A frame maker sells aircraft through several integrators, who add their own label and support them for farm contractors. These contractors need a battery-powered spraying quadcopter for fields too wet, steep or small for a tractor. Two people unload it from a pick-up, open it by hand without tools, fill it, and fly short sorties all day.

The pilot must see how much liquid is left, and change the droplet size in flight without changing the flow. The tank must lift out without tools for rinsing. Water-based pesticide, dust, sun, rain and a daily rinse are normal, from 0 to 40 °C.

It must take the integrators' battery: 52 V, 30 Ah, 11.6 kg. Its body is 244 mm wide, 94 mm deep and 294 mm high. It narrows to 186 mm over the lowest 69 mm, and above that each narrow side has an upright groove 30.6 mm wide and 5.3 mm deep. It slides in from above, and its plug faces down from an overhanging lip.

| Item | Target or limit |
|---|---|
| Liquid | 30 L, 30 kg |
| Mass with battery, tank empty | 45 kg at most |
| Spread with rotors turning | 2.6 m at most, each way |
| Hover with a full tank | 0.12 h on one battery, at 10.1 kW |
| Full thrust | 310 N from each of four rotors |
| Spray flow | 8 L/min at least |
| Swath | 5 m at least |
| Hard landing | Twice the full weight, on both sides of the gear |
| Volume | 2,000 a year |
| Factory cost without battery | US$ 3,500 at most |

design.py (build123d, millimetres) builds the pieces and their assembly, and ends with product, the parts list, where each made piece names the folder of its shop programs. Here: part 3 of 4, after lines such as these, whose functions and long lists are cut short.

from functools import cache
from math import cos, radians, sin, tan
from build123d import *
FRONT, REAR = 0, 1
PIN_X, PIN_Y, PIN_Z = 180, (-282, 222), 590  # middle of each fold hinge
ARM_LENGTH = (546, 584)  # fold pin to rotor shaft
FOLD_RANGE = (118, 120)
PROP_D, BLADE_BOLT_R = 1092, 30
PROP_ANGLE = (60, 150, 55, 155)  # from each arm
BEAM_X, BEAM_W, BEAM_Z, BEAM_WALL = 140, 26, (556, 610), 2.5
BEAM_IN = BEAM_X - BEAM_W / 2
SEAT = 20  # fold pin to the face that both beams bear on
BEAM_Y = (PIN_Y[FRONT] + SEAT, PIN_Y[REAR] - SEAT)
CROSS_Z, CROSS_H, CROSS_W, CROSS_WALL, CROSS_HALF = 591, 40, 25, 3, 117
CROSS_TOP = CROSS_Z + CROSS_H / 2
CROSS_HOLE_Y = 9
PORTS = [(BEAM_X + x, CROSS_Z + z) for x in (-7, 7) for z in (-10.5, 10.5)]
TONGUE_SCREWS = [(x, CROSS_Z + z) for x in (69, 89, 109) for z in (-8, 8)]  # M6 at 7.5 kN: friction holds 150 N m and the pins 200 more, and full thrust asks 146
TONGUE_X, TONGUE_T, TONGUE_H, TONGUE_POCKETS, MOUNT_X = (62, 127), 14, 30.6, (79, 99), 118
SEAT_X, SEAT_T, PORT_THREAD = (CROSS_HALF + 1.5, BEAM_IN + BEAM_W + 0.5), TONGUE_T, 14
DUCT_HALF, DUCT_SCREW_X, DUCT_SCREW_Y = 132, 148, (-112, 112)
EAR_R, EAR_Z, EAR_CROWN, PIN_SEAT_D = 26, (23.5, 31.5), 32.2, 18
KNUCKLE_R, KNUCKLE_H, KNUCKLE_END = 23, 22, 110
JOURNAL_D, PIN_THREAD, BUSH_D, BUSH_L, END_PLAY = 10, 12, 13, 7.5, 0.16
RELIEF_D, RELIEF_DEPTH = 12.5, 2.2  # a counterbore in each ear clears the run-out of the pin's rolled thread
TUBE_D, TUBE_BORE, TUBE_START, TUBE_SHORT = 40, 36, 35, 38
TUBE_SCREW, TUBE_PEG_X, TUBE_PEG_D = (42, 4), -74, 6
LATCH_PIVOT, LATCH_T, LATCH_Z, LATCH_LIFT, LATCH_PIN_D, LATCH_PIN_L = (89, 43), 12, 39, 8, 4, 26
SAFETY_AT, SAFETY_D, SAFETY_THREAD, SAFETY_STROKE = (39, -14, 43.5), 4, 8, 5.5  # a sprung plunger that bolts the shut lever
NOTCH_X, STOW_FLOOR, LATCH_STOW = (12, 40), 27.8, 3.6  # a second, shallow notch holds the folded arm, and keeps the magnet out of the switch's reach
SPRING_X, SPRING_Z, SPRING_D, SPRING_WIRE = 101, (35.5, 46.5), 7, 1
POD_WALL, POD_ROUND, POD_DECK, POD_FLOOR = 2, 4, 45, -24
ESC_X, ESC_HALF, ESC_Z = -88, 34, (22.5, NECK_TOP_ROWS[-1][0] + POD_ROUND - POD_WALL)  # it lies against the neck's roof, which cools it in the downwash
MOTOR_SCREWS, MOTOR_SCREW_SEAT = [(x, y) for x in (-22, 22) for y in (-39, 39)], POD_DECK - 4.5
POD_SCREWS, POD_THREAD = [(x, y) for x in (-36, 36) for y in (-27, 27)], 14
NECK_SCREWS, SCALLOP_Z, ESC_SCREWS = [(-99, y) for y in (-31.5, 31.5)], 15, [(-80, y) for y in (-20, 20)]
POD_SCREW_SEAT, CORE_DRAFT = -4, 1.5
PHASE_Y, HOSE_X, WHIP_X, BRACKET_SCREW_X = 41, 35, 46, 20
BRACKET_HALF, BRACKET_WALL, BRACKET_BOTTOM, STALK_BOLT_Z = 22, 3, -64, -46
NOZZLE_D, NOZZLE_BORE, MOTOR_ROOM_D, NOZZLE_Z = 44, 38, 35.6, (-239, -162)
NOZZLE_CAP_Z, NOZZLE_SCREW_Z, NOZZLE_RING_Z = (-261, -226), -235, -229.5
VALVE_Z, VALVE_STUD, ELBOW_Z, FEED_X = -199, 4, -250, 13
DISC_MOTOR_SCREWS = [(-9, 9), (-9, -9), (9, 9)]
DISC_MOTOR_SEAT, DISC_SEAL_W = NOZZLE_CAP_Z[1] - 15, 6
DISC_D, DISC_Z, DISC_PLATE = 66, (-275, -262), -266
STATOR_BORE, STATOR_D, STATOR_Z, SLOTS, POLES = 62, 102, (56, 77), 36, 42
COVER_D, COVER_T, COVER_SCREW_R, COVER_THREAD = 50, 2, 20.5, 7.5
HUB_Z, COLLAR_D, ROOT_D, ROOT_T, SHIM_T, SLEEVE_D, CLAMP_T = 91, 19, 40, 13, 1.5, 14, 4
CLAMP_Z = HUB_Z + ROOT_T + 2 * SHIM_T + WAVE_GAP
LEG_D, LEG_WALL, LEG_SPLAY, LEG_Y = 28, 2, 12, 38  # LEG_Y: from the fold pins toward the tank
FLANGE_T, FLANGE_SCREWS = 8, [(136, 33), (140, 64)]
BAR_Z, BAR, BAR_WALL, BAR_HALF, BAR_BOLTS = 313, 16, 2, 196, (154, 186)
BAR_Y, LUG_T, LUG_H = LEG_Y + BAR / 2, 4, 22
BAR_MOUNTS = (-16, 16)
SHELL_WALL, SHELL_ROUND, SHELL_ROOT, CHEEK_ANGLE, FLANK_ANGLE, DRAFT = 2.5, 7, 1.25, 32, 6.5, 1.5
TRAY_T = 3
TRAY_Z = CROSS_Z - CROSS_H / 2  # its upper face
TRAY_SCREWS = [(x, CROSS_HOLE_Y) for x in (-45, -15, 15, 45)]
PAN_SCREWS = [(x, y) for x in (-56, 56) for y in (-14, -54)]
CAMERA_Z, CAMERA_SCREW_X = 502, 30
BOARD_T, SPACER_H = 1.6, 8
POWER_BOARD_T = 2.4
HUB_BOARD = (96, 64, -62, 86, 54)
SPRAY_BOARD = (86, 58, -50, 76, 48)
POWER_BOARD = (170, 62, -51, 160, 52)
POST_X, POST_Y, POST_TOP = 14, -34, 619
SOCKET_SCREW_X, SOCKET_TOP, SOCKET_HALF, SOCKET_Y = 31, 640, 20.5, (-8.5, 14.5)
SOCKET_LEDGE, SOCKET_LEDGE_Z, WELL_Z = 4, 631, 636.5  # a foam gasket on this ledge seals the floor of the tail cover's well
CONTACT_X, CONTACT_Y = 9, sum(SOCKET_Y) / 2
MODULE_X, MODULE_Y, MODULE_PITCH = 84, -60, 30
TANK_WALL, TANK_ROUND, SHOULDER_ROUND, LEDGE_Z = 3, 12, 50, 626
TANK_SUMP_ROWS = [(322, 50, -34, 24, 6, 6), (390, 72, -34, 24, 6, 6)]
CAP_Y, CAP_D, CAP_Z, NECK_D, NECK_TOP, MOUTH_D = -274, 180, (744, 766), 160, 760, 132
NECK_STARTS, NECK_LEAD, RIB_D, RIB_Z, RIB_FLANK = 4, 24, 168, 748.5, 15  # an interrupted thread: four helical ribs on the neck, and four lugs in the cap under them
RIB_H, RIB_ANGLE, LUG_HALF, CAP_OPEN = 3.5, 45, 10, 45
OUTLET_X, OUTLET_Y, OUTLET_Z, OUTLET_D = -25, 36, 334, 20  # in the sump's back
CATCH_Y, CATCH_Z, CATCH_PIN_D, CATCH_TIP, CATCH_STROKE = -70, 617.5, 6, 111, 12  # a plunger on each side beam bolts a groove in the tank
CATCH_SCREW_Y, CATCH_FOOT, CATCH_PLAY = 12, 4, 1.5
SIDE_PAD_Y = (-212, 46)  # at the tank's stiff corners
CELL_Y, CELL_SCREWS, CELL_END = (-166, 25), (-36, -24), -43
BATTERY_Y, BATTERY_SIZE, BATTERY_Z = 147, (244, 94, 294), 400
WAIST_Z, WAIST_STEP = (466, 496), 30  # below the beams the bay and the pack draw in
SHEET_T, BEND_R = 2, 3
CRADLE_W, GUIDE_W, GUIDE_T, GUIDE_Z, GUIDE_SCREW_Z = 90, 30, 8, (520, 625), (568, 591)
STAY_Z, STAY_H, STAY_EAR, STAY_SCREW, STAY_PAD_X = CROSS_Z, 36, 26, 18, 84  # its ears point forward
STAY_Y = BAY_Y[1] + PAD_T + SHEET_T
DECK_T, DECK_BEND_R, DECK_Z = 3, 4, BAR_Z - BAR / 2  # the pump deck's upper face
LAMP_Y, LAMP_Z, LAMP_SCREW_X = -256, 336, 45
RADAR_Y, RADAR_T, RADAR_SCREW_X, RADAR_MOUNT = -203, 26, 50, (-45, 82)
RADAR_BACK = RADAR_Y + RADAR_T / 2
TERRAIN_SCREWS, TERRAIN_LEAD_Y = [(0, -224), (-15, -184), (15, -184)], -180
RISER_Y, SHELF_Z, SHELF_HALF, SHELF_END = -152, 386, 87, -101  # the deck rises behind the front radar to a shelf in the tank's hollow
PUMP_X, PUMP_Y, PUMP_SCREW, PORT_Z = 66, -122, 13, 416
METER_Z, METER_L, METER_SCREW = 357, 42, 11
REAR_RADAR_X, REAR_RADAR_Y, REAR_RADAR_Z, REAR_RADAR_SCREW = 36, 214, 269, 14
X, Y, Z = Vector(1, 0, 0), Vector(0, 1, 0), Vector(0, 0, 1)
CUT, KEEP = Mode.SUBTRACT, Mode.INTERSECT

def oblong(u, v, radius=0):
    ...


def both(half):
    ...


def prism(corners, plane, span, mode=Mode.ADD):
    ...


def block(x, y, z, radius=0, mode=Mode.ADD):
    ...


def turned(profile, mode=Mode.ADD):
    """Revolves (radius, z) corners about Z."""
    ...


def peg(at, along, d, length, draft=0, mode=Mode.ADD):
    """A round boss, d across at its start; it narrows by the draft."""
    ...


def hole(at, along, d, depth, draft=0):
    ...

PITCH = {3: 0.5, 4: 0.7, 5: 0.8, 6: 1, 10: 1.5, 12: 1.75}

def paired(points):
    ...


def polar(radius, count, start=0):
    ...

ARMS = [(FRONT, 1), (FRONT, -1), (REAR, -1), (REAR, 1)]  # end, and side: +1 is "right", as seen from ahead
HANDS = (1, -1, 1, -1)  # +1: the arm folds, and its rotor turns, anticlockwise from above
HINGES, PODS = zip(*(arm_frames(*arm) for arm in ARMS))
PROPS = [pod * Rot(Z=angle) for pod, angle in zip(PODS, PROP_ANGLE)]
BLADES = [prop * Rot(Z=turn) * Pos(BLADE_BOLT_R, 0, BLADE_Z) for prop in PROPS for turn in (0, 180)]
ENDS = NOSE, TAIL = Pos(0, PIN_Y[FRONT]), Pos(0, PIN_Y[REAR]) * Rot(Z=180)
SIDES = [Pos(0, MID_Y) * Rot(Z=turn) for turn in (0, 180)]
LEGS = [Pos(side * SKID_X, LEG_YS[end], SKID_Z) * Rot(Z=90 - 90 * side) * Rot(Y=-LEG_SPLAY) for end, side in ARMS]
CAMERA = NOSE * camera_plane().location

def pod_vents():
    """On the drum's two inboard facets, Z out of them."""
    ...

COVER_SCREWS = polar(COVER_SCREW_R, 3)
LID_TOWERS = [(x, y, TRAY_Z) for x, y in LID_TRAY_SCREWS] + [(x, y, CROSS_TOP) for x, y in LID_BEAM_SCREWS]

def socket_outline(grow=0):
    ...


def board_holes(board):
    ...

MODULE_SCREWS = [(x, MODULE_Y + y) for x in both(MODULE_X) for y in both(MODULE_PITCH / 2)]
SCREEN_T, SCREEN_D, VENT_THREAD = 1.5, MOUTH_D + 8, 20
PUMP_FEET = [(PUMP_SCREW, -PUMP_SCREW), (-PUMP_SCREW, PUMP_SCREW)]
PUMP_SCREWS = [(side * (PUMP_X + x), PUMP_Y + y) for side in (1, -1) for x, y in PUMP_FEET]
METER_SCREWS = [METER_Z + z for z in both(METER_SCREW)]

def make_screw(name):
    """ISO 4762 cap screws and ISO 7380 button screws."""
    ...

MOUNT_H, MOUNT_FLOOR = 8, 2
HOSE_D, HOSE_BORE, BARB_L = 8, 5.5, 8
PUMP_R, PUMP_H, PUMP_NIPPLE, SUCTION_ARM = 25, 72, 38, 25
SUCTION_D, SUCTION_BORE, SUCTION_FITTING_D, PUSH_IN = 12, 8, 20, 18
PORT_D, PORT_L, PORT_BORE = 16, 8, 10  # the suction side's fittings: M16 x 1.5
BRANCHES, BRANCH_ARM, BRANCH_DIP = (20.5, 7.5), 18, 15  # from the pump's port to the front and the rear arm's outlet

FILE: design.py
def make_branch_elbow():
    """Its stem plugs into the pump along y; two push-in outlets point along x."""
    with BuildPart() as elbow:
        peg((0, 0, 0), Y, SUCTION_D, PUSH_IN)
        peg((0, 0, 0), -Y, 14, BRANCHES[0] + 7)
        for y in BRANCHES:
            peg((0, -y, 0), X, 12.5, BRANCH_ARM)
            hole((0, -y, 0), X, HOSE_BORE, BRANCH_ARM)
        hole((0, PUSH_IN, 0), -Y, SUCTION_BORE, PUSH_IN + BRANCHES[0] + 4)
    return elbow.part


SUCTION_STEM, INLET_STEM, ELBOW_ARM, METER_FOOT = PORT_Z - METER_Z - METER_L / 2, 11, 26, RISER_Y - PUMP_Y


def make_suction_tee():
    """Its run along x, with a socket at each end, and its threaded stem downward."""
    with BuildPart() as tee:
        peg((-SUCTION_ARM, 0, 0), X, SUCTION_FITTING_D, 2 * SUCTION_ARM)
        peg((0, 0, 0), -Z, SUCTION_FITTING_D - 1, SUCTION_STEM)
        peg((0, 0, 0), -Z, PORT_D, SUCTION_STEM + PORT_L)
        hole((-SUCTION_ARM, 0, 0), X, PORT_BORE, 2 * SUCTION_ARM)
        hole((0, 0, 0), -Z, PORT_BORE - 0.5, SUCTION_STEM + PORT_L)
        for way in (X, -X):
            hole(way * SUCTION_ARM, -way, SUCTION_D, PUSH_IN)
    return tee.part


def make_flow_meter():
    """Along y, on a foot that is screwed to the deck's riser: the liquid rises through it and keeps it full."""
    with BuildPart() as meter:
        prism([(-15, METER_FOOT), (15, METER_FOOT), (15, 15, 5), (-15, 15, 5)], Plane.XZ, both(METER_L / 2))
        hole((0, -METER_L / 2, 0), Y, PORT_BORE, METER_L)
        for way in (1, -1):
            hole((0, way * METER_L / 2, 0), -way * Y, PORT_D, PORT_L + 1)
            hole((0, way * METER_SCREW, METER_FOOT), Z, 4, 9)
    return meter.part


def hose_socket(way):
    """The push-in arm of an elbow; its collet and O-ring are not drawn"""
    peg(-way * SUCTION_FITTING_D / 2, way, SUCTION_FITTING_D, ELBOW_ARM + SUCTION_FITTING_D / 2)
    hole(-way * PORT_BORE / 2, way, SUCTION_BORE, 2 * ELBOW_ARM)


def make_inlet_elbow():
    with BuildPart() as elbow:
        peg((0, 0, 0), -Y, SUCTION_FITTING_D - 1, INLET_STEM)
        peg((0, 0, 0), -Y, PORT_D, INLET_STEM + PORT_L)
        hose_socket(-X)
        hole((0, 0, 0), -Y, PORT_BORE - 0.5, INLET_STEM + PORT_L)
    return elbow.part


OUTLET_L, PICKUP_GAP = 10, 3
PICKUP = -Y.rotate(Axis.X, 30)
STRAINER_R, STRAINER_STEM, BOWL_THREAD, BOWL_END, MESH_START = 18, 20, 30, 73, -7
COUPLING_END, COUPLING_X, COUPLING_DEPTH = -60, -84, 18


def make_tank_outlet():
    """Along y out of the sump; its open pick-up slants down to just above the floor"""
    floor = TANK_SUMP_ROWS[0][0] - TANK_ROUND + TANK_WALL - OUTLET_Z
    with BuildPart() as outlet:
        peg((0, -TANK_WALL, 0), Y, OUTLET_D, TANK_WALL)
        peg((0, 0, 0), Y, 27, OUTLET_L)
        peg(1.5 * Z, PICKUP, PORT_BORE + 2.4, 64)
        hole(1.5 * Z - 3 * PICKUP, PICKUP, PORT_BORE, 68)
        hole((0, OUTLET_L, 0), -Y, PORT_D, OUTLET_L)
        split(bisect_by=Plane.XY.offset(floor + PICKUP_GAP))
    return outlet.part


def make_strainer():
    """The line strainer's head: in from -y, the bowl toward +x, out toward -x"""
    with BuildPart() as head:
        peg((-STRAINER_R, 0, 0), X, 2 * STRAINER_R, 2 * STRAINER_R)
        peg((0, 0, 0), -Y, 24, STRAINER_STEM)
        peg((0, 0, 0), -Y, PORT_D, STRAINER_STEM + PORT_L)
        hole((MESH_START, 0, 0), X, BOWL_THREAD - 2, 2 * STRAINER_R)
        hole((STRAINER_R, 0, 0), -X, BOWL_THREAD, 11)
        hole((-STRAINER_R, 0, 0), X, PORT_D, PORT_L + 1)
        for way in (-X, -Y):
            hole((0, 0, 0), way, PORT_BORE, STRAINER_STEM + PORT_L)
    return head.part


def make_strainer_bowl():
    """It is unscrewed by hand to rinse the mesh, and to drain the tank."""
    with BuildPart() as bowl:
        peg((STRAINER_R, 0, 0), -X, BOWL_THREAD, 10)
        peg((STRAINER_R, 0, 0), X, 2 * STRAINER_R - 3, BOWL_END - STRAINER_R)
        prism(polar(STRAINER_R, 8), Plane.YZ, (BOWL_END - 16, BOWL_END))
        hole((BOWL_END - 3, 0, 0), -X, BOWL_THREAD - 5, BOWL_END)
    return bowl.part


def make_strainer_mesh():
    """The element's cage; its 34 cm2 of gauze are left out"""
    with BuildPart() as cage:
        peg((MESH_START, 0, 0), X, 19, BOWL_END - 3 - MESH_START)
        hole((MESH_START, 0, 0), X, 16, BOWL_END - MESH_START)
        for y, z in ((10, 5), (5, 10)):
            block((MESH_START + 2, BOWL_END - 6), both(y), both(z), mode=CUT)
    return cage.part


def make_coupling_body():
    """Its valve shuts the tank when the thumb latch lets the plug go."""
    with BuildPart() as body:
        peg((-STRAINER_R, 0, 0), X, PORT_D, PORT_L)
        peg((-STRAINER_R, 0, 0), -X, 25, -STRAINER_R - COUPLING_END)
        prism(polar(15, 6), Plane.YZ, (-STRAINER_R - 8, -STRAINER_R))
        block((COUPLING_END + 1, COUPLING_END + 12), (10, 17), both(7), 1.5)
        hole((COUPLING_END, 0, 0), X, PORT_BORE, -COUPLING_END)
        hole((COUPLING_END, 0, 0), X, 15, COUPLING_DEPTH)
    return body.part


def make_coupling_plug():
    reach = COUPLING_END - COUPLING_X
    with BuildPart() as plug:
        peg((0, 0, 0), X, SUCTION_FITTING_D - 1, reach)
        peg((0, 0, 0), X, 15, reach + COUPLING_DEPTH)
        hose_socket(-Y)
        hole((0, 0, 0), X, PORT_BORE - 0.5, reach + COUPLING_DEPTH)
    return plug.part


CATCH_X = (BEAM_IN + 8, BEAM_IN + BEAM_W)


def make_tank_catch():
    """A flanged index plunger on the side beam, along x from the middle plane."""
    low = BEAM_Z[1] - CATCH_Z
    with BuildPart() as catch:
        block(CATCH_X, both(CATCH_SCREW_Y + 5), (low, low + CATCH_FOOT), 3)
        prism([(-6, low), (6, low), (6, 5.1, 4), (-6, 5.1, 4)], Plane.YZ, CATCH_X)
        hole((CATCH_X[0], 0, 0), X, CATCH_PIN_D + 0.1, BEAM_W)
        hole((CATCH_X[0] + 3, 0, 0), X, CATCH_PIN_D + 2.2, CATCH_STROKE + 2)
        for y in both(CATCH_SCREW_Y):
            hole((BEAM_X, y, low), Z, 4.4, CATCH_FOOT)
    return catch.part


def make_catch_pin():
    with BuildPart() as pin:
        peg((CATCH_TIP, 0, 0), X, CATCH_PIN_D - 1.6, 0.8, -45)
        peg((CATCH_TIP + 0.8, 0, 0), X, CATCH_PIN_D, CATCH_X[1] + 3 - CATCH_TIP)
        peg((CATCH_X[0] + 3, 0, 0), X, CATCH_PIN_D + 2, 2)
        peg((CATCH_X[1] + 3, 0, 0), X, 10, 5, 10)
    return pin.part


def make_cap_vent():
    """Air comes in under the hat and past an umbrella valve, which shuts against the liquid; its inside is not drawn"""
    r = VENT_THREAD / 2
    with BuildPart() as vent:
        turned([(0, -9), (r, -9), (r, 0), (r + 4, 0), (r + 3.5, 8, 2), (0, 8)])
        for way in (X, Y):
            hole(Z * 3.5 - way * 2 * r, way, 5, 4 * r)
        hole((0, 0, 6), -Z, 10, 13)
    return vent.part


def make_load_cell():
    """A bending beam: it is screwed down at one end, and the tank stands on the pad at the other."""
    with BuildPart() as cell:
        prism([(CELL_END, 0), (-17, 0), (-17, 1.5), (7, 1.5), (7, 11), (CELL_END, 11)], Plane.YZ, both(7))
        block(both(6.5), (-9, 6.5), (11, LEDGE_Z - BEAM_Z[1]), 2)
        hole((-7, -13, 6.2), X, 5, 14)
        for y in CELL_SCREWS:
            hole((0, y, 0), Z, 4.4, 11)
            hole((0, y, 6), Z, 7.6, 5)
    return cell.part


BATTERY_TOP = BATTERY_Z + BATTERY_SIZE[2]
CONTACT_DEPTH, PLUG_Z = 18, SOCKET_TOP + 2  # the pack stands on its cradle, and its plug stays clear of the socket's top

def make_battery():
    """A cased pack with a handle, guide grooves, two catches and a plug that overhangs the rear cross beam"""
    half, deep = BATTERY_SIZE[0] / 2, BATTERY_SIZE[1] / 2
    floor, plug = BEAM_IN - SHEET_T - GUIDE_T - 0.3, PIN_Y[REAR] - BATTERY_Y - CONTACT_Y
    with BuildPart() as pack:
        block(both(half), both(deep), (BATTERY_Z, BATTERY_TOP), 12)
        chamfer(pack.edges().group_by(Axis.Z)[-1], 6)
        foot, (low, high) = half - WAIST_STEP + 1, (z + 3 for z in WAIST_Z)
        for side in (1, -1):
            prism([(side * x, z) for x, z in ((foot - 6, BATTERY_Z), (foot, BATTERY_Z + 6), (foot, low), (foot + WAIST_STEP, high), (foot + WAIST_STEP, BATTERY_Z))], Plane.XZ, both(deep), CUT)
        prism([(-70, BATTERY_TOP), (-58, BATTERY_TOP + 24, 8), (58, BATTERY_TOP + 24, 8), (70, BATTERY_TOP)], Plane.XZ, both(11))
        prism(oblong(both(48), (BATTERY_TOP - 12, BATTERY_TOP + 13), 8), Plane.XZ, both(34), CUT)
        prism([(deep - 10, PLUG_Z), (plug + 12, PLUG_Z), (plug + 12, 668, 6), (deep - 10, 688)], Plane.YZ, both(31))
        for side in (1, -1):
            block(sorted((side * floor, side * half)), both(GUIDE_W / 2 + 0.3), (BATTERY_Z, BATTERY_TOP), mode=CUT)
            prism([(side * floor, GUIDE_Z[0] - 8), (side * (floor + 0.9), GUIDE_Z[0] - 0.8), (side * floor, GUIDE_Z[0] + 0.2)], Plane.XZ, both(10))
            x, tip = side * CONTACT_X, SOCKET_TOP - CONTACT_DEPTH + 2
            prism([(x - 1.5, PLUG_Z), (x - 1.5, tip + 2), (x - 0.5, tip), (x + 0.5, tip), (x + 1.5, tip + 2), (x + 1.5, PLUG_Z)], Plane.XZ, (-plug - 7, 7 - plug))
            for z in range(BATTERY_Z + 20, BATTERY_TOP - 20, 30):
                prism(oblong(sorted((side * 20, side * 80)), (z, z + 14), 3), Plane.XZ, (-deep, 2 - deep), CUT)
        peg((88, 0, BATTERY_TOP), Z, 16, 2)  # power switch
    return pack.part


def make_battery_socket():
    """Funnels lead the pack's blades between sprung contacts, which float 1.5 each way."""
    with BuildPart() as socket:
        block(both(SOCKET_SCREW_X + 6), (-2, SOCKET_Y[1] + SOCKET_LEDGE), (CROSS_TOP, CROSS_TOP + 5), 3)
        prism(socket_outline(SOCKET_LEDGE), Plane.XY, (CROSS_TOP, SOCKET_LEDGE_Z))
        prism(socket_outline(), Plane.XY, (CROSS_TOP, SOCKET_TOP))
        for side in (1, -1):
            x = side * POST_X
            block((x - 6, x + 6), (POST_Y - 7, SOCKET_Y[0]), (POST_TOP, POST_TOP + 3))
            hole((x, POST_Y, POST_TOP), Z, 5.3, 3)
            hole((side * SOCKET_SCREW_X, CROSS_HOLE_Y, CROSS_TOP), Z, 3.6, 5)
            flank = [(4, SOCKET_TOP), (1.5, SOCKET_TOP - 5), (1.5, SOCKET_TOP - CONTACT_DEPTH)]
            slot = [(side * CONTACT_X + u, z) for u, z in flank + [(-u, z) for u, z in flank[::-1]]]
            prism(slot, Plane.XZ, (-CONTACT_Y - 8.5, 8.5 - CONTACT_Y), CUT)
    return socket.part


# Placing


def facing(at, along=Z):
    """A place whose z points along; for a screw, the way that its head looks."""
    return Plane(at, z_dir=along).location


def copies(piece, frames, places=(Location(),)):
    return [frame * place * piece for frame in frames for place in places]


def level(points, z, along=Z):
    return [facing((x, y, z), along) for x, y in points]


def spot(frame, *point):
    return [round(v, 3) for v in (frame * Pos(*point)).position]


def toward(frame, way):
    return [round(v, 6) for v in (frame * Pos(Vector(way).normalized())).position - frame.position]


HERE = [Location()]
HANDED = {hand: [blade for k, blade in enumerate(BLADES) if HANDS[k // 2] == hand] for hand in (1, -1)}
CELLS = [Pos(side * BEAM_X, CELL_Y[end], BEAM_Z[1]) for end, side in ARMS]
GUIDES = [Pos(0, BATTERY_Y) * Rot(Z=turn) * Pos(BEAM_IN - SHEET_T, 0) for turn in (0, 180)]
PUMPS = [Pos(side * PUMP_X, PUMP_Y, SHELF_Z) * Rot(Z=45 - 45 * side) for side in (1, -1)]
ELBOWS = [Pos(side * PUMP_X, PUMP_Y - PUMP_NIPPLE, PORT_Z) * Rot(Y=90 - side * (90 - BRANCH_DIP)) for side in (1, -1)]
METER = Pos(0, PUMP_Y, METER_Z) * Rot(X=-90)
OUTLET = Pos(OUTLET_X, OUTLET_Y, OUTLET_Z)
STRAINER = OUTLET * Pos(0, OUTLET_L + STRAINER_STEM)
COUPLING, INLET = STRAINER * Pos(COUPLING_X, 0), METER * Pos(0, METER_L / 2 + INLET_STEM)
CATCHES = [Pos(0, CATCH_Y, CATCH_Z) * Rot(Z=turn) for turn in (0, 180)]
SAFETIES = [hinge * Pos(*SAFETY_AT) * Rot(X=90) for hinge in HINGES]
HUB = NOSE * Pos(0, HUB_BOARD[2], TRAY_Z + SPACER_H)
SPRAY = NOSE * Pos(0, SPRAY_BOARD[2], TRAY_Z - TRAY_T - SPACER_H) * Rot(Y=180)
POWER = TAIL * Pos(0, POWER_BOARD[2], TRAY_Z + SPACER_H)
BOARD_HOLES = [frame * Pos(x, y) for frame, board in ((HUB, HUB_BOARD), (SPRAY, SPRAY_BOARD), (POWER, POWER_BOARD)) for x, y in board_holes(board)]
PAD_SEATS = [((side * BEAM_IN, y), -side * X) for side in (1, -1) for y in SIDE_PAD_Y] + [((0, BEAM_Y[0] + CROSS_WALL), Y)] + [((x, STAY_Y - SHEET_T), -Y) for x in both(STAY_PAD_X)]
PADS = [Plane((*at, CROSS_Z), x_dir=way.cross(Z), z_dir=way).location for at, way in PAD_SEATS]
MODULES = [NOSE * Pos(side * MODULE_X, MODULE_Y, TRAY_Z) for side in (1, -1)]
MOUNTS = [end * Pos(side * MOUNT_X, SEAT - TONGUE_T, CROSS_Z) * Rot(X=90) for end in ENDS for side in (1, -1)] + [Pos(RADAR_MOUNT[0], RADAR_BACK, DECK_Z + RADAR_MOUNT[1]) * Rot(X=-90)]
FLIPPED = (Location(), Rot(X=180))
POST_SEATS = [TAIL * facing((x, POST_Y, z), way) for z, way in ((TRAY_Z + SPACER_H, -Z), (POST_TOP + 3, Z)) for x in both(POST_X)]
POST_WASHER_T = 1

SCREWS = {  # standard and size, frames, places in each frame
    "Beam screw": ("ISO4762 M5x25", ENDS, [facing(p, -Y) for p in paired([(x, SEAT - SEAT_T, z) for x, z in PORTS])]),
    "Cross beam screw": ("ISO7380 M6x16", ENDS, [facing(p, Y) for p in paired([(x, SEAT + CROSS_WALL, z) for x, z in TONGUE_SCREWS])]),
    "Leg screw": ("ISO4762 M5x16", ENDS, [facing(p, -Z) for p in paired([(x, y, BEAM_Z[0] - FLANGE_T) for x, y in FLANGE_SCREWS])]),
    "Crossbar bolt": ("ISO7380 M5x30", ENDS, [facing(p, -Y) for p in paired([(x, LEG_Y - LUG_T, BAR_Z) for x in BAR_BOLTS])]),
    "Deck bolt": ("ISO7380 M5x30", ENDS, level([(x, BAR_Y) for x in BAR_MOUNTS], DECK_Z - DECK_T, -Z)),
    "Duct screw": ("ISO7380 M4x8", SIDES, level([(DUCT_SCREW_X, y) for y in DUCT_SCREW_Y], BEAM_Z[0] - 1.5, -Z)),
    "Mount screw": ("ISO7380 M4x10", MOUNTS, [Pos(Z=MOUNT_FLOOR)]),
    "Tray screw": ("ISO7380 M3x6", ENDS, level(TRAY_SCREWS, TRAY_Z - TRAY_T, -Z)),
    "Pan screw": ("ISO7380 M3x6", ENDS, level(PAN_SCREWS, TRAY_Z - TRAY_T - SHELL_WALL, -Z)),
    "Lid screw": ("ISO7380 M3x6", ENDS, [Pos(x, y, z + SHELL_WALL) for x, y, z in LID_TOWERS]),
    "Board screw": ("ISO4762 M3x14", BOARD_HOLES[:8], [Pos(Z=BOARD_T)]),
    "Power board screw": ("ISO4762 M3x14", BOARD_HOLES[8:], [Pos(Z=POWER_BOARD_T)]),
    "Post screw": ("ISO7380 M5x12", POST_SEATS, [Pos(Z=POST_WASHER_T)]),
    "Socket screw": ("ISO4762 M3x8", [TAIL], level([(x, CROSS_HOLE_Y) for x in both(SOCKET_SCREW_X)], CROSS_TOP + 5)),
    "Module screw": ("ISO7380 M3x8", [NOSE], level(MODULE_SCREWS, TRAY_Z - TRAY_T, -Z)),
    "Camera screw": ("ISO7380 M3x8", [CAMERA], level([(x, 0) for x in both(CAMERA_SCREW_X)], -SHELL_WALL, -Z)),
    "Guide screw": ("ISO7380 M5x12", GUIDES, [facing((4 - GUIDE_T, 0, z), -X) for z in GUIDE_SCREW_Z]),
    "Stay screw": ("ISO7380 M3x8", HERE, [facing((side * (BEAM_IN - SHEET_T), STAY_Y - STAY_SCREW, STAY_Z), -side * X) for side in (1, -1)]),
    "Load cell screw": ("ISO4762 M4x12", CELLS, level([(0, y) for y in CELL_SCREWS], 6)),
    "Pump screw": ("ISO7380 M4x10", HERE, level(PUMP_SCREWS, SHELF_Z - DECK_T, -Z)),
    "Meter screw": ("ISO7380 M4x10", HERE, [facing((0, RISER_Y - DECK_T, z), -Y) for z in METER_SCREWS]),
    "Catch screw": ("ISO7380 M4x10", CATCHES, level([(BEAM_X, y) for y in both(CATCH_SCREW_Y)], BEAM_Z[1] + CATCH_FOOT - CATCH_Z)),
    "Front radar screw": ("ISO7380 M4x10", HERE, level([(x, RADAR_Y) for x in both(RADAR_SCREW_X)], DECK_Z - DECK_T, -Z)),
    "Terrain radar screw": ("ISO7380 M3x8", HERE, level(TERRAIN_SCREWS, DECK_Z)),
    "Rear radar screw": ("ISO7380 M4x10", HERE, [facing((REAR_RADAR_X + DECK_T, REAR_RADAR_Y + y, REAR_RADAR_Z), X) for y in both(REAR_RADAR_SCREW)]),
    "Lamp screw": ("ISO7380 M4x10", HERE, [facing((x, LAMP_Y + DECK_T, LAMP_Z), Y) for x in both(LAMP_SCREW_X)]),
    "Tube screw": ("ISO7380 M5x8", HINGES, [facing((TUBE_SCREW[0], side * KNUCKLE_R, TUBE_SCREW[1]), side * Y) for side in (1, -1)]),
    "Motor screw": ("ISO4762 M5x12", PODS, level(MOTOR_SCREWS, MOTOR_SCREW_SEAT, -Z)),
    "Pod screw": ("ISO4762 M5x16", PODS, level(POD_SCREWS + NECK_SCREWS, POD_SCREW_SEAT, -Z)),
    "Controller screw": ("ISO7380 M4x8", PODS, level(ESC_SCREWS, ESC_Z[1] + POD_WALL)),
    "Cover screw": ("ISO7380 M3x8", PODS, level(COVER_SCREWS, POD_DECK - COVER_T, -Z)),
    "Blade bolt": ("ISO7380 M6x30", PROPS, level(polar(BLADE_BOLT_R, 2), CLAMP_Z + CLAMP_T)),
    "Bracket screw": ("ISO7380 M5x12", PODS, level([(x, 0) for x in both(BRACKET_SCREW_X)], POD_FLOOR + POD_WALL)),
    "Stalk bolt": ("ISO7380 M5x50", PODS, [facing((0, BRACKET_HALF, STALK_BOLT_Z), Y)]),
    "Nozzle screw": ("ISO7380 M3x8", PODS, [facing((0, side * NOZZLE_D / 2, NOZZLE_SCREW_Z), side * Y) for side in (1, -1)]),
    "Disc motor screw": ("ISO4762 M3x20", PODS, level(DISC_MOTOR_SCREWS, DISC_MOTOR_SEAT, -Z)),
    "Disc screw": ("ISO4762 M3x8", PODS, [facing((0, 0, DISC_Z[0]), -Z)]),
}


def screws(name):
    size, frames, places = SCREWS[name]
    return copies(make_screw(size), frames, places)


# The product's lists

ARM_NAMES = ("front right", "front left", "rear left", "rear right")
CORNERS = [f"{name.capitalize()} corner-1" for name in ARM_NAMES]
TUBES = [f"{name.capitalize()} arm tube-1" for name in ARM_NAMES]
BEAMS = ("Right side beam-1", "Left side beam-1")
BLADE_FOLD = 104.5  # a blade's shank meets the shaft's collar


def named(name, k=0, each=1):
    """The copies of a piece that belong to arm, side or end k."""
    return [f"{name}-{k * each + n + 1}" for n in range(each)]


def one(name, k=0):
    return f"{name}-{k + 1}"


def blades(k):
    return named("Anticlockwise blade" if HANDS[k] > 0 else "Clockwise blade", k // 2, 2)


def thread(d, start, along, length, male=False, pitch=None):
    return {"male": male, "d": d, "pitch": pitch or PITCH[d], "from": list(start), "to": list(Vector(start) + along * length)}


def pieces():
    black, bright, nylon, blue = "#26282c anodised aluminium", "aluminium", "#2e3034 plastic", "#1496dc plastic"
    made = [
        ("aluminium 6063-T6", "#6c6e74 anodised aluminium", ["Right side beam", "Left side beam"]),
        ("aluminium 6061-T6", black, ["Cross beam", "Crossbar", "Motor base", "Motor bell", "Bearing cover", "Clamp plate"]),
        ("aluminium 6061-T6", "#3e4148 anodised aluminium", ["Stalk", "Nozzle case", "Nozzle cap"]),
        ("aluminium 6061-T6", "#26282c paint", ["Leg", "Skid", "Leg flange", "Leg lug"]),
        ("aluminium A380", "#55585e paint", ["Latch"]),
        ("aluminium 5052-H32", black, ["Battery cradle", "Tank stay", "Pump deck", "Radar bracket"]),
        ("aluminium 5052-H32", bright, ["Nose tray", "Tail tray"]),
        ("stainless steel 420", "stainless steel", ["Hinge pin", "Top hinge pin", "Motor shaft"]),
        ("stainless steel 303", "stainless steel", ["Blade sleeve", "Bearing spacer"]),
        ("stainless steel 304", "stainless steel", ["Latch spring"]),
        ("phosphor bronze", "bronze", ["Hinge bush"]),
        ("copper", "copper", ["Bus post"]),
        ("aluminium A380", "#2e3034 paint", ["Pod top", "Pod bottom", "Knuckle"]),
        ("aluminium A356", "#2e3034 paint", [name[:-2] for name in CORNERS]),
        ("PA6-GF30", nylon, ["Stalk bracket"]),
        ("PBT-GF30", "#34363a plastic", ["Anticlockwise blade", "Clockwise blade"]),
        ("ASA", blue, ["Hood", "Tail cover"]),
        ("ASA", "#85878e plastic", ["Nose", "Tail pan"]),
        ("HDPE", "#d2d2d6 plastic", ["Tank", "Filler neck"]),
        ("PP", "#3a3c42 plastic", ["Cap", "Fill screen"]),
        ("acetal (POM)", "black plastic", ["Spray disc", "Battery guide"]),
        ("PVC", "black plastic", ["Wire duct"]),
        ("rubber EPDM", "#3a3c42 rubber", ["Foot half", "Tank pad"]),
        ("foam", "black rubber", ["Cap gasket", "Socket gasket"]),  # closed-cell EPDM
        ("FR4", "green", ["Hub board", "Spray board", "Power board"]),
    ]
    listed = {name: {"folder": name.lower().replace(" ", "_"), "material": material, "finish": finish} for material, finish, names in made for name in names}
    for pin in ("Hinge pin", "Top hinge pin"):
        listed[pin]["threads"] = [thread(PIN_THREAD, (0, 0, EAR_Z[0] + 0.3), Z, 6.7, True, 1)]
    for corner in CORNERS:
        listed[corner[:-2]]["threads"] = [thread(PIN_THREAD, way * (EAR_Z[1] - RELIEF_DEPTH), -way, EAR_Z[1] - EAR_Z[0] - RELIEF_DEPTH, pitch=1) for way in (Z, -Z)]
    listed["Knuckle"]["threads"] = [thread(SAFETY_THREAD, SAFETY_AT, Y, 7.5, pitch=1)]

    standard = {name: size for name, (size, *_) in SCREWS.items()} | {
        "Crossbar nut": "ISO7040 M5", "Deck nut": "ISO7040 M5", "Stalk nut": "ISO7040 M5", "Bracket nut": "ISO4032 M5", "Whip nut": "ISO4035 M6",
        "RTK nut": "ISO4035 M10", "Latch pin": "ISO2338 4x26", "Motor bearing outer ring": "BEARING 6002",
        "Motor bearing inner ring": "BEARING 6002", "Disc bearing outer ring": "BEARING 625", "Disc bearing inner ring": "BEARING 625",
    }
    listed |= {name: {"bought": size, "finish": "stainless steel"} for name, size in standard.items()}
    listed |= {"Nozzle O-ring": {"bought": "ORING 35.5x1.5", "material": "rubber FKM"}}

    def unit(name, bought, material, finish, grams, threads=(), **more):
        listed[name] = {"bought": bought, "material": material, "finish": finish, "grams": grams, "threads": list(threads), **more}

    def port(start, along, length=PORT_L, male=False):
        return thread(PORT_D, start, along, length + (not male), male, 1.5)

    motor = "frameless outrunner motor set 102 x 21, 36 slots, 42 poles, 95 rpm/V, 52 V 2700 W"
    disc_motor = "sealed brushless motor 35 x 34 with driver, 52 V 120 W, 14000 rpm"
    pump = "reversible self-priming flexible-impeller pump with brushless motor and driver, 52 V 60 W, 5 L/min at 3600 rpm, 2 bar"
    strainer = "line strainer M16 x 1.5 with screw-off bowl, FKM seal and 50 mesh element"
    coupling = "quick coupling 10 mm with shut-off valves in both halves, M16 x 1.5 to elbow for 12 mm hose"
    catch = f"flanged index plunger {CATCH_PIN_D} x {CATCH_STROKE}, sprung, with rest position"
    safety = f"index plunger M{SAFETY_THREAD} x 1, pin {SAFETY_D} x {SAFETY_STROKE}, sprung, with rest position"
    unit("Stator", motor, "copper", "copper", 740)
    unit("Magnet ring", motor, "steel", black, 450)
    unit("Circlip", "circlip DIN 471 15 x 1", "stainless steel", "stainless steel", 0.7, flexible=True)
    unit("Speed controller", "potted speed controller 52 V 120 A, CAN, with a nozzle output that cuts out at 3 A", "aluminium", "#3e4148 paint", 140, [thread(4, (x, y, ESC_Z[1]), -Z, 8) for x, y in ESC_SCREWS])
    for tube, (end, _) in zip(TUBES, ARMS):
        length = ARM_LENGTH[end] - TUBE_START - TUBE_SHORT
        unit(tube[:-2], f"roll-wrapped carbon fibre tube {TUBE_D} x {TUBE_BORE} x {length}", "carbon fibre", "#222428 plastic", round(0.37 * length))
    unit("Disc motor", disc_motor, "aluminium", black, 103, [thread(3, (x, y, NOZZLE_CAP_Z[1]), Z, 7) for x, y in DISC_MOTOR_SCREWS])
    unit("Disc spindle", disc_motor, "stainless steel", "stainless steel", 12, [thread(3, (0, 0, DISC_Z[0] + 2), Z, 8)])
    unit("Drip valve", "diaphragm anti-drip valve 0.3 bar, push-in inlet and barbed outlet for 8 mm hose, stainless M4 stud", "PP", nylon, 12, [thread(VALVE_STUD, (NOZZLE_D / 2, 0, VALVE_Z), -X, VALVE_STUD, True)])
    unit("Feed elbow", "barbed elbow M6 for 8 mm hose", "PP", nylon, 5, [thread(6, (20.5, 0, ELBOW_Z), -X, 5.5, True)])
    unit("Whip antenna", "2.4 GHz whip antenna, M6 bulkhead, with coax lead", "TPE", "black plastic", 9, [thread(6, (0, 0, 0), Z, 8, True)])
    unit("RTK antenna", "helical GNSS antenna 28 x 34, M10 bulkhead, with coax lead", "ASA", "#4a4d55 plastic", 22, [thread(10, (0, 0, 0), -Z, 9, True)])
    unit("Camera", "sealed FPV camera 12 V 3 W", "aluminium", "#2a3034 paint", 85, [thread(3, (x, 0, 0), Z, 7) for x in both(CAMERA_SCREW_X)])
    feet = [thread(3, (0, y, 0), Z, 7) for y in both(MODULE_PITCH / 2)]
    unit("Flight controller", "flight controller with inertial units, barometer, compass and RTK receiver, two CAN buses, 12 V 5 W", "aluminium", bright, 75, feet)
    unit("Radio", "control and video radio 2.4 GHz, 12 V 6 W", "aluminium", black, 70, feet)
    unit("Light bar", "LED light bar with driver, 52 V 18 W", "aluminium", "#a9c2d2 paint", 290, [thread(4, (x, 0, 0), -Y, 9) for x in both(LAMP_SCREW_X)])
    unit("Front radar", "obstacle radar 24 GHz, CAN, 52 V 4 W", "PC", "#3a3e48 plastic", 340, [thread(4, (x, 0, 0), Z, 9) for x in both(RADAR_SCREW_X)])
    listed["Front radar"]["threads"].append(thread(4, (RADAR_MOUNT[0], RADAR_T / 2, RADAR_MOUNT[1]), -Y, 9))
    unit("Terrain radar", "terrain radar 77 GHz, CAN, 12 V 2 W", "PC", "#6c6e74 plastic", 130, [thread(3, (x, y - RADAR_Y, 0), -Z, 7) for x, y in TERRAIN_SCREWS])
    unit("Rear radar", "rear obstacle radar 24 GHz, CAN, 52 V 3 W", "PC", "black plastic", 160, [thread(4, (0, y, 0), Z, 9) for y in both(REAR_RADAR_SCREW)])
    unit("Pump", pump, "PP", "black plastic", 290, [thread(4, (x, y, 0), Z, 9) for x, y in PUMP_FEET])
    unit("Pump impeller", pump, "stainless steel", "stainless steel", 45)
    unit("Branch elbow", "plug-in twin elbow, stem 12, for two 8 mm hoses", "PP", nylon, 9)
    unit("Suction tee", "push-in tee M16 x 1.5 for 12 mm hose", "PP", nylon, 16, [port((0, 0, -SUCTION_STEM), -Z, male=True)])
    unit("Inlet elbow", "push-in elbow M16 x 1.5 for 12 mm hose", "PP", nylon, 12, [port((0, -INLET_STEM, 0), -Y, male=True)])
    unit("Suction hose", "PU hose 12 x 8", "TPU", "clear", 3)
    unit("Feed hose", "PU hose 8 x 5.5", "TPU", "clear", 0.6)
    unit("Tank outlet", "spin-weld tank outlet with pick-up, M16 x 1.5", "HDPE", nylon, 7, [port((0, OUTLET_L, 0), -Y)])
    head = [port((0, -STRAINER_STEM, 0), -Y, male=True), port((-STRAINER_R, 0, 0), X), thread(BOWL_THREAD, (STRAINER_R, 0, 0), -X, 11, pitch=1.5)]
    unit("Outlet strainer", strainer, "PP", nylon, 22, head)
    unit("Strainer bowl", strainer, "PP", nylon, 24, [thread(BOWL_THREAD, (STRAINER_R, 0, 0), -X, 10, True, 1.5)])
    unit("Strainer mesh", strainer, "PP", "stainless steel", 4)
    unit("Coupling body", coupling, "PP", nylon, 22, [port((-STRAINER_R, 0, 0), X, male=True)])
    unit("Coupling plug", coupling, "PP", nylon, 15)
    unit("Tank catch", catch, "zinc", "black paint", 20)
    unit("Catch pin", catch, "stainless steel", "blackened steel", 12)
    unit("Safety catch", safety, "stainless steel", "stainless steel", 3, [thread(SAFETY_THREAD, (0, 0, 0), -Z, 7, True, 1)])
    unit("Safety pin", safety, "stainless steel", "stainless steel", 5)
    meter = [tap for way in (1, -1) for tap in (port((0, way * METER_L / 2, 0), -way * Y), thread(4, (0, way * METER_SCREW, METER_FOOT), Z, 9))]
    unit("Flow meter", "electromagnetic flow meter 0.3 to 15 L/min, 12 V 1 W", "PP", "black plastic", 80, meter)
    unit("Cap vent", "tank breather M20 x 1.5 with umbrella valve, 30 L/min of air at 5 mbar", "PP", "black plastic", 6, [thread(VENT_THREAD, (0, 0, 0), -Z, 9, True, 1.5)])
    unit("Vent nut", "nylon lock nut M20 x 1.5", "PA6", "black plastic", 1.5, [thread(VENT_THREAD, (0, 0, 0), Z, 5, pitch=1.5)])
    unit("Load cell", "beam load cell 20 kg with amplifier, 5 V", "aluminium", black, 20)
    unit("Battery", "smart lithium battery pack 14S 52 V 30 Ah with switch, fuse, protection board and thermistor", "PC", "#33353a plastic", 11600)
    unit("Battery socket", "floating blade battery socket 80 V 250 A, 450 A for 30 s, with copper tabs", "PA6-GF30", "black plastic", 105)
    unit("Lock switch", "sealed Hall switch 6 x 8 with leads, 5 V, on at 30 mT", "PA6", "black plastic", 0.4)
    unit("Lock magnet", "neodymium magnet 4 x 4, epoxy coated", "steel", "black plastic", 0.4)
    unit("Tie mount", "screw-on saddle for cable ties, M4", "PA6", "black plastic", 0.9)
    unit("Board spacer", "nylon spacer 3.2 x 6 x 8", "PA6", "white plastic", 0.2)
    unit("Grommet", "split rubber grommet for a 30 mm hole, bore 14", "rubber EPDM", "black rubber", 6)
    for name, grams in (("Hood seal", 8), ("Tail seal", 8)):
        unit(name, "self-adhesive rubber sealing strip 10 x 2", "rubber EPDM", "black rubber", grams)
    unit("Pod vent", "push-in membrane vent for a 6 mm hole", "TPE", "black rubber", 0.2)
    unit("Stalk grommet", "push-in rubber membrane grommet for a 23 mm bore, cable 4 to 6", "rubber EPDM", "black rubber", 2)
    unit("Disc seal", "rotary shaft lip seal 5 x 16 x 6", "rubber FKM", "black rubber", 1.5)
    unit("Blade washer", "nylon washer 14.2 x 26 x 1.5", "PA6", "white plastic", 0.6)
    unit("Blade spring", "curved spring washer 14.5 x 26 x 0.6, 2.5 high, 110 N at 1.5", "stainless spring steel 301", "stainless steel", 1.7, flexible=True)
    unit("Cross beam pin", "spring pin ISO 8752 5 x 12", "stainless steel", "stainless steel", 1.2)
    unit("Edge strip", "rubber grommet strip for 3 mm sheet", "rubber EPDM", "black rubber", 1.6)
    unit("Post washer", "conical spring washer 5.3 x 10 x 1", "stainless steel", "stainless steel", 0.4)
    unit("Foot band", "cable tie 4.8 x 200", "PA6", "black plastic", 1.2, flexible=True)
    return listed


def bodies():
    on_arm = {
        1: ["Knuckle", "Latch pin", "Latch spring", "Safety catch", "Lock switch", "Pod top", "Pod bottom", "Speed controller", "Motor base", "Stator", "Bearing cover", "Stalk",
            "Stalk grommet", "Stalk bolt", "Stalk nut", "Nozzle case", "Nozzle cap", "Nozzle O-ring", "Disc motor", "Disc bearing outer ring", "Disc seal", "Drip valve", "Feed hose", "Feed elbow"],
        2: ["Hinge bush", "Pod vent", "Tube screw", "Controller screw", "Motor bearing outer ring", "Stalk bracket", "Bracket screw", "Bracket nut", "Nozzle screw"],
        3: ["Cover screw", "Disc motor screw"],
        4: ["Motor screw"],
        6: ["Pod screw"],
    }
    on_rotor = {1: ["Magnet ring", "Motor bell", "Motor shaft", "Bearing spacer", "Circlip", "Clamp plate"], 2: ["Motor bearing inner ring", "Blade sleeve", "Blade spring", "Blade bolt"], 4: ["Blade washer"]}
    on_disc = {1: ["Disc spindle", "Disc bearing inner ring", "Spray disc", "Disc screw"]}
    found = {"frame": ["Right side beam-1"], "cap": ["Cap-1", "Cap gasket-1", "Cap vent-1", "Vent nut-1"], "right impeller": ["Pump impeller-1"], "left impeller": ["Pump impeller-2"]}
    found |= {"right catch": ["Catch pin-1"], "left catch": ["Catch pin-2"]}
    for k, arm in enumerate(ARM_NAMES):
        for body, members in (("arm", on_arm), ("rotor", on_rotor), ("disc", on_disc), ("latch", {1: ["Latch", "Lock magnet"]}), ("safety", {1: ["Safety pin"]})):
            found[f"{arm} {body}"] = [copy for each, names in members.items() for name in names for copy in named(name, k, each)]
        found[f"{arm} arm"] += [TUBES[k]] + [one(name, k) for name in ("Whip antenna", "Whip nut") if ARMS[k][0] == FRONT]
        found |= {f"{arm} blade {n + 1}": [blade] for n, blade in enumerate(blades(k))}
    return found


def joins():
    # Threads without a lock nut or spring washer are set in threadlocker, which also seals those of nozzles and fittings; it is not listed
    found = [[fitting, "Tank-1", "weld"] for fitting in ("Tank outlet-1", "Filler neck-1")]  # spin-welded
    found += [["Fill screen-1", "Filler neck-1", "rests"], ["Grommet-1", "Nose-1", "snap"], ["Edge strip-1", "Nose tray-1", "snap"]]
    found += [["Hood seal-1", "Hood-1", "glue"], ["Tail seal-1", "Tail cover-1", "glue"], ["Cap gasket-1", "Cap-1", "press"]]
    found += [["Battery-1", guide, "snap"] for guide in named("Battery guide", 0, 2)]  # the pack's own sprung catches, which its handle frees
    found += [[one("Suction hose", n), fitting, "press"] for n in range(2) for fitting in ("Suction tee-1", one("Pump", n))]  # collet and O-ring of a push-in fitting
    found += [[one("Branch elbow", n), one("Pump", n), "press"] for n in range(2)]
    found += [[one("Tank pad", n), seat, "glue"] for n, seat in enumerate([BEAMS[0]] * 2 + [BEAMS[1]] * 2 + ["Cross beam-1"] + ["Tank stay-1"] * 2)]
    for k, (_, side) in enumerate(ARMS):
        found += [[one("Leg", k), other, "weld"] for other in (one("Skid", side < 0), one("Leg flange", k), one("Leg lug", k))]  # TIG
        found += [["Tank-1", one("Load cell", k), "rests"], [TUBES[k], one("Knuckle", k), "glue"]]
        found += [[pin, CORNERS[k], "press"] for pin in named("Cross beam pin", k, 2)] + [[vent, one("Pod top", k), "snap"] for vent in named("Pod vent", k, 2)]
        found += [[outer, one("Motor base", k), "glue"] for outer in named("Motor bearing outer ring", k, 2)]
        bonded = [
            ("Stator", "Motor base"), ("Magnet ring", "Motor bell"), ("Stalk", "Nozzle case"), ("Lock switch", "Knuckle"), ("Lock magnet", "Latch"),
            ("Disc bearing outer ring", "Nozzle cap"), ("Disc bearing inner ring", "Disc spindle"),
        ]
        found += [[one(a, k), one(b, k), "glue"] for a, b in bonded]
        pressed = [
            ("Hinge bush", 2, "Knuckle"), ("Latch pin", 1, "Knuckle"), ("Motor shaft", 1, "Motor bell"),
            ("Motor bearing inner ring", 2, "Motor shaft"), ("Disc seal", 1, "Nozzle cap"), ("Stalk grommet", 1, "Stalk"), ("Feed hose", 1, "Drip valve"), ("Feed hose", 1, "Feed elbow"),
        ]
        found += [[copy, one(seat, k), "press"] for name, each, seat in pressed for copy in named(name, k, each)]
    return found


STOW_ANGLE = 88
STOW_HEADING = 198  # of the folded blades, from the arm and in the sense of its fold


def stowed(k):
    """Joint values that draw an arm's safety plunger, open its latch and lay its two blades side by side."""
    arm, turn = ARM_NAMES[k], HANDS[k] * STOW_HEADING - PROP_ANGLE[k] - 90
    return {f"{arm} safety": SAFETY_STROKE, f"{arm} latch": LATCH_LIFT, f"{arm} blade 1": STOW_ANGLE, f"{arm} blade 2": -STOW_ANGLE, f"{arm} rotor": (HANDS[k] * turn + 180) % 360 - 180}


def mechanism():
    joints, stops, springs, drives = [], [], [], []

    def hinge(name, on, moves, frame, at, axis, **more):
        joints.append({"name": name, "type": "hinge", "on": on, "moves": moves, "at": spot(frame, *at), "axis": toward(frame, axis), **more})

    def stopped(name, between):
        stops.extend({"joint": name, "at": angle, "between": between} for angle in joints[-1]["range"])

    def plunger(name, on, frame, at, axis, stroke, case, pin):
        joints.append({"name": name, "type": "slide", "on": on, "moves": name, "at": spot(frame, *at), "axis": toward(frame, axis), "range": [0, stroke], "holds_by": [case, pin]})
        stopped(name, [pin, case])

    for k, name in enumerate(ARM_NAMES):
        end, mate = ARMS[k][0], 3 - k
        arm, fold, latch, safety, rotor, disc = (f"{name} {part}" for part in ("arm", "fold", "latch", "safety", "rotor", "disc"))
        ready = stowed(k) | stowed(mate) | ({f"{ARM_NAMES[mate]} fold": FOLD_RANGE[REAR]} if end == FRONT else {})  # the rear arms fold first
        hinge(fold, "frame", arm, HINGES[k], (0, 0, 0), HANDS[k] * Z, range=[0, FOLD_RANGE[end]], after=ready, holds_by=[one("Latch", k), CORNERS[k]])
        stopped(fold, [one("Knuckle", k), CORNERS[k]])
        hinge(latch, arm, latch, HINGES[k], (LATCH_PIVOT[0], 0, LATCH_PIVOT[1]), Y, range=[0, LATCH_LIFT], after={safety: SAFETY_STROKE})
        stops += [{"joint": latch, "at": angle, "between": [one("Latch", k), other]} for angle, other in ((0, CORNERS[k]), (LATCH_LIFT, one("Knuckle", k)))]
        plunger(safety, arm, SAFETIES[k], (0, 0, 0), Z, SAFETY_STROKE, one("Safety catch", k), one("Safety pin", k))
        low, high = (spot(HINGES[k], SPRING_X, 0, z) for z in SPRING_Z)
        springs.append({"copy": one("Latch spring", k), "from": [arm, low], "to": [latch, high]})
        hinge(rotor, arm, rotor, PODS[k], (0, 0, STATOR_Z[0]), HANDS[k] * Z)
        # 0.12 N m a phase ampere, and 2,700 W in at 2,550 rpm. Hover at 70 kg asks 8.3 N m at 2,500 rpm, and full thrust 15 at 3,350
        drives.append({"joint": rotor, "by": [one("Stator", k), one("Magnet ring", k)], "rated": 8.9, "peak": 16.3, "speed": 21600})
        hinge(disc, arm, disc, PODS[k], (0, 0, NOZZLE_CAP_Z[1]), HANDS[k] * Z)
        drives.append({"joint": disc, "by": [one("Disc motor", k), one("Disc spindle", k)], "rated": 0.08, "peak": 0.16, "speed": 84000})
        for n, blade in enumerate(blades(k)):
            body = f"{name} blade {n + 1}"
            hinge(body, rotor, body, BLADES[2 * k + n], (0, 0, 0), Z, range=list(both(BLADE_FOLD)), holds_by=[named("Blade washer", 2 * k + n, 2)[1], blade])
            stopped(body, [blade, one("Motor shaft", k)])
    for k, side in enumerate(("right", "left")):
        hinge(f"{side} pump", "frame", f"{side} impeller", PUMPS[k], (0, 0, 40), (-Z, Z)[k])
        # 5 L/min ask about 0.8 bar for valves, hoses and suction: 0.02 N m, and 0.1 for the vanes' friction
        drives.append({"joint": f"{side} pump", "by": [one("Pump", k), one("Pump impeller", k)], "rated": 0.15, "peak": 0.3, "speed": 21600})
        plunger(f"{side} catch", "frame", CATCHES[k], (BEAM_X, 0, 0), X, CATCH_STROKE, one("Tank catch", k), one("Catch pin", k))
    joints.append({"name": "cap", "type": "screw", "on": "frame", "moves": "cap", "at": [0, CAP_Y, NECK_TOP], "axis": [0, 0, 1], "pitch": NECK_LEAD, "range": [0, CAP_OPEN], "comes_out": True})
    return {"joints": joints, "stops": stops, "springs": springs, "drives": drives}


def put(names, way=Z, travel=40, frame=Location()):
    return {"put": [names] if isinstance(names, str) else list(names), "from": toward(frame, way), "travel": travel}


def group(name, first, *steps):
    return {"group": name, "steps": [{"put": [first]}, *steps]}

def arm_order(k):
    """Motor, nozzle and arm are built on the bench; the arm is then pinned into its corner."""
    arm, pod, hinge = ARM_NAMES[k], PODS[k], HINGES[k]

    def fit(name, way, travel=40, each=1, frame=pod):
        return put(named(name, k, each), way, travel, frame)

    def opposed(name, way, travel, frame):
        return [put(copy, side * way, travel, frame) for copy, side in zip(named(name, k, 2), (1, -1))]

    def sub(name, way, travel, frame=pod):
        return put(f"@{arm} {name}", way, travel, frame)

    lower, upper = zip(named("Motor bearing outer ring", k, 2), named("Motor bearing inner ring", k, 2))
    cheeks = named("Stalk bracket", k, 2)
    whip = [fit("Whip antenna", -Z, 60), fit("Whip nut", Z)] if ARMS[k][0] == FRONT else []
    return [
        group(f"{arm} bell", one("Motor bell", k), fit("Motor shaft", Z, 60), fit("Magnet ring", -Z, 50)),  # then balanced to G6.3 with putty inside the rim
        group(
            f"{arm} motor", one("Motor base", k), put(lower, -Z, 30, pod), fit("Bearing spacer", Z), put(upper, Z, 30, pod), fit("Stator", Z), sub("bell", Z, 50),
            fit("Circlip", -Z, 15), fit("Bearing cover", -Z), fit("Cover screw", -Z, each=3),
        ),
        group(
            f"{arm} seat", one("Pod top", k), *(put(vent, out, 15, pod) for vent, (_, out) in zip(named("Pod vent", k, 2), pod_vents())),
            fit("Speed controller", -Z, 60), fit("Controller screw", Z, 20, 2), sub("motor", Z, 40), fit("Motor screw", -Z, 60, 4),
        ),
        group(
            f"{arm} atomiser", one("Nozzle cap", k), put([one("Disc bearing outer ring", k), one("Disc bearing inner ring", k)], -Z, 20, pod),
            put([one("Disc motor", k), one("Disc spindle", k)], Z, 60, pod), fit("Disc motor screw", -Z, 50, 3), fit("Disc seal", -Z, 30), fit("Nozzle O-ring", Z, 50),
            fit("Feed elbow", X), fit("Spray disc", -Z), fit("Disc screw", -Z),
        ),
        group(
            f"{arm} stalk", one("Stalk", k), fit("Nozzle case", -Z), fit("Drip valve", X), fit("Feed hose", -Z, 20), sub("atomiser", -Z, 60), *opposed("Nozzle screw", Y, 20, pod),
            fit("Stalk grommet", Z, 20), put(cheeks[0], Y, 40, pod), fit("Bracket nut", -Y, each=2), put(cheeks[1], -Y, 40, pod), fit("Stalk bolt", Y, 60), fit("Stalk nut", -Y),
            fit("Pod bottom", Z), fit("Bracket screw", Z, each=2), *whip,
        ),
        group(
            f"{arm} arm", one("Knuckle", k), *opposed("Hinge bush", Z, 40, hinge), put(TUBES[k], X, 100, hinge), *opposed("Tube screw", Y, 20, hinge),
            sub("seat", Z, 40), fit("Lock switch", Z, 35, frame=hinge), sub("stalk", -Z, 40), fit("Pod screw", -Z, 90, 6),
        ),
        group(f"{arm} latch", one("Latch", k), fit("Lock magnet", -Z, 10, frame=hinge)),
        sub("arm", X, 80, hinge), fit("Top hinge pin", Z, 25, frame=hinge), fit("Hinge pin", -Z, 25, frame=hinge),
        fit("Latch spring", Z, frame=hinge), sub("latch", Z, 40, hinge), fit("Latch pin", -HANDS[k] * Y, frame=hinge),
        put([one("Safety catch", k), one("Safety pin", k)], Z, 16, SAFETIES[k]),
    ]


def propeller_order(k):
    washers = named("Blade washer", k, 4)
    layers = (named("Blade sleeve", k, 2), washers[0::2], blades(k), washers[1::2], named("Blade spring", k, 2), named("Clamp plate", k), named("Blade bolt", k, 2))
    return [put(layer, Z, 40, PODS[k]) for layer in layers]


def pump_order(n):
    fittings = [put(one("Branch elbow", n), -Y, 25), put(one("Suction hose", n), (-X, X)[n], 25)]
    return {"group": f"pump {n + 1}", "steps": [{"put": [one("Pump", n), one("Pump impeller", n)]}, *fittings]}


def order():
    steps = []
    for n, legs in enumerate(((0, 3), (1, 2))):
        welded = [step for k in legs for step in (put(one("Leg", k), Z, 40, LEGS[k]), put(one("Leg flange", k)), put(one("Leg lug", k), -X, 40, LEGS[k]))]
        feet = [put(half, way, 40, LEGS[k]) for k in legs for half, way in zip(named("Foot half", k, 2), (X, -X))]
        steps.append(group(f"skid {n + 1}", one("Skid", n), *welded, *feet, *({"put": [band], "in_place": "tied"} for k in legs for band in named("Foot band", k, 2))))
    for end, frame in enumerate(ENDS):
        fixings = [put(named(name, end, each), Y, 30, frame) for name, each in (("Cross beam pin", 4), ("Cross beam screw", 12))]
        steps.append(group(f"end {end + 1}", one("Cross beam", end), put(CORNERS[2 * end:2 * end + 2], -Y, 40, frame), *fixings))
    steps += [{"put": [BEAMS[0]]}, put("@end 1", -Y), put(BEAMS[1], Y), put(named("Beam screw", 0, 8), -Y, 70), put("@end 2", Y), put(named("Beam screw", 1, 8), Y, 70)]
    steps += [put("@skid 1", -Z), put("@skid 2", -Z), put(named("Leg screw", 0, 8), -Z, 20)]
    for end, frame in enumerate(ENDS):
        steps += [put(one("Crossbar", end), Y, 40, frame), put(named("Crossbar bolt", end, 4), -Y, 40, frame), put(named("Crossbar nut", end, 4), Y, 20, frame)]
    steps += [put("Battery cradle-1", Z, 140), put("Tank stay-1")]
    for n, frame in enumerate(GUIDES):
        steps += [put(one("Battery guide", n), -X, 20, frame), put(named("Guide screw", n, 2), -X, 20, frame), put(one("Stay screw", n), -X, 20, frame)]
    steps += [put(one("Tank pad", n), Z, 20, frame) for n, frame in enumerate(PADS)]
    steps += [
        put(named("Load cell", 0, 4)), put(named("Load cell screw", 0, 8)),
        *(put([one("Tank catch", n), one("Catch pin", n)]) for n in range(2)), put(named("Catch screw", 0, 4)),
        group(
            "nose deck", "Nose tray-1", put("Edge strip-1", Z, 20), put(["Flight controller-1", "Radio-1"]), put(named("Module screw", 0, 4), -Z),
            put(named("Board spacer", 0, 4)), put("Hub board-1"), put(named("Board screw", 0, 4)),
            put(named("Board spacer", 1, 4), -Z), put("Spray board-1", -Z), put(named("Board screw", 1, 4), -Z),
        ),
        group(
            "tail deck", "Power board-1", put(named("Bus post", 0, 2)), put(named("Post washer", 0, 2), -Z), put(named("Post screw", 0, 2), -Z),
            put(named("Board spacer", 2, 4), -Z), put("Tail tray-1", -Z), put(named("Power board screw", 0, 4)),
        ),
        put("@nose deck", -Z, 70), put("@tail deck", -Z, 70), put(named("Tray screw", 0, 8), -Z),
        put("Battery socket-1"), put(named("Socket screw", 0, 2)), put(named("Post washer", 1, 2)), put(named("Post screw", 1, 2)), put("Socket gasket-1"),
        group("meter", "Flow meter-1", put("Inlet elbow-1", -Z)), group("front radar", "Front radar-1", put("Tie mount-5", Y), put("Mount screw-5", Y)),
        group(
            "pump deck", "Pump deck-1", put("Light bar-1", -Y), put(named("Lamp screw", 0, 2), Y), put("Terrain radar-1", -Z), put(named("Terrain radar screw", 0, 3)),
            put("@meter", Y, 60), put(named("Meter screw", 0, 2), -Y, 20), put("Suction tee-1"), put("@front radar"), put(named("Front radar screw", 0, 2), -Z),
        ),
        group("rear radar", "Radar bracket-1", put("Rear radar-1", -X), put(named("Rear radar screw", 0, 2), X)),
        put("@pump deck", -Z, 130), put("@rear radar", -Z), put(named("Deck bolt", 0, 4), -Z), put(named("Deck nut", FRONT, 2), Z, 120), put(named("Deck nut", REAR, 2), Z, 20),
        *(pump_order(n) for n in range(2)), put("@pump 1", X, 90), put("@pump 2", -X, 90), put(named("Pump screw", 0, 4), -Z),
        *(put(one(name, n), Z, 14, frame) for n, frame in enumerate(MOUNTS[:4]) for name in ("Tie mount", "Mount screw")),
        *(step for k in range(4) for step in arm_order(k)),
        put(named("Wire duct", 0, 2), -Z), put(named("Duct screw", 0, 4), -Z),
        group("nose", "Nose-1", put("Camera-1", Z, 30, CAMERA), put(named("Camera screw", 0, 2), -Z, 15, CAMERA)),
        group("hood", "Hood-1", put(named("RTK antenna", 0, 2)), put(named("RTK nut", 0, 2), -Z, 120), put("Hood seal-1", -Z)),
        group("tail cover", "Tail cover-1", put("Tail seal-1", -Z)),
        put("@hood", Z, 80), put("@tail cover", Z, 80), put(named("Lid screw", 0, 8), Z, 100),
        group(
            "tank", "Tank-1", {"put": ["Tank outlet-1"], "turn": {"at": spot(OUTLET, 0, 0, 0), "axis": [0, 1, 0], "angle": 180}, "path": [[0, TANK_WALL, 0], list(-65 * PICKUP.rotate(Axis.Y, 180))]},
            put("Filler neck-1"), put("Outlet strainer-1", Y), put("Strainer mesh-1", X), put("Strainer bowl-1", X, 70), put("Coupling body-1", -X),
        ),
        put("@tank", Z, 420) | {"aside": {one("Catch pin", n): [side * CATCH_STROKE, 0, 0] for n, side in enumerate((1, -1))}},
        put("Coupling plug-1", -X, 25), put("Fill screen-1", Z, 60),
        put("@nose", -Z, 90), put("Tail pan-1", -Z, 100), put(named("Pan screw", 0, 8), -Z, 125), put("Grommet-1", -Z, 20),
        group("cap", "Cap-1", put("Cap gasket-1", -Z), put("Cap vent-1"), put("Vent nut-1", -Z)), {"put": ["@cap"], "path": [[0, 0, NECK_LEAD * CAP_OPEN / 360], [0, 0, 25]], "lead": NECK_LEAD, "at": [0, CAP_Y, NECK_TOP]},
        *(step for k in range(4) for step in propeller_order(k)),
        put("Battery-1", Z, 280),
    ]
    return steps


def show():
    turns = 1440
    running = dict.fromkeys([f"{arm} {part}" for arm in ARM_NAMES for part in ("rotor", "disc")] + ["right pump", "left pump"], turns)
    stowing = {joint: running.get(joint, 0) + value for k in range(4) for joint, value in stowed(k).items()}
    folding = [{"move": {f"{arm} fold": FOLD_RANGE[end] for arm in ARM_NAMES[2 * end:2 * end + 2]}, "seconds": 1.2} for end in (REAR, FRONT)]
    latching = {"move": {f"{arm} latch": LATCH_STOW for arm in ARM_NAMES}, "seconds": 0.3}
    freeing = {"move": {f"{arm} safety": SAFETY_STROKE for arm in ARM_NAMES}, "seconds": 0.2}
    return [{"light": True, "seconds": 0.3}, {"move": running, "seconds": 3, "steady": True}, freeing, {"move": stowing, "seconds": 1}, *folding, latching]
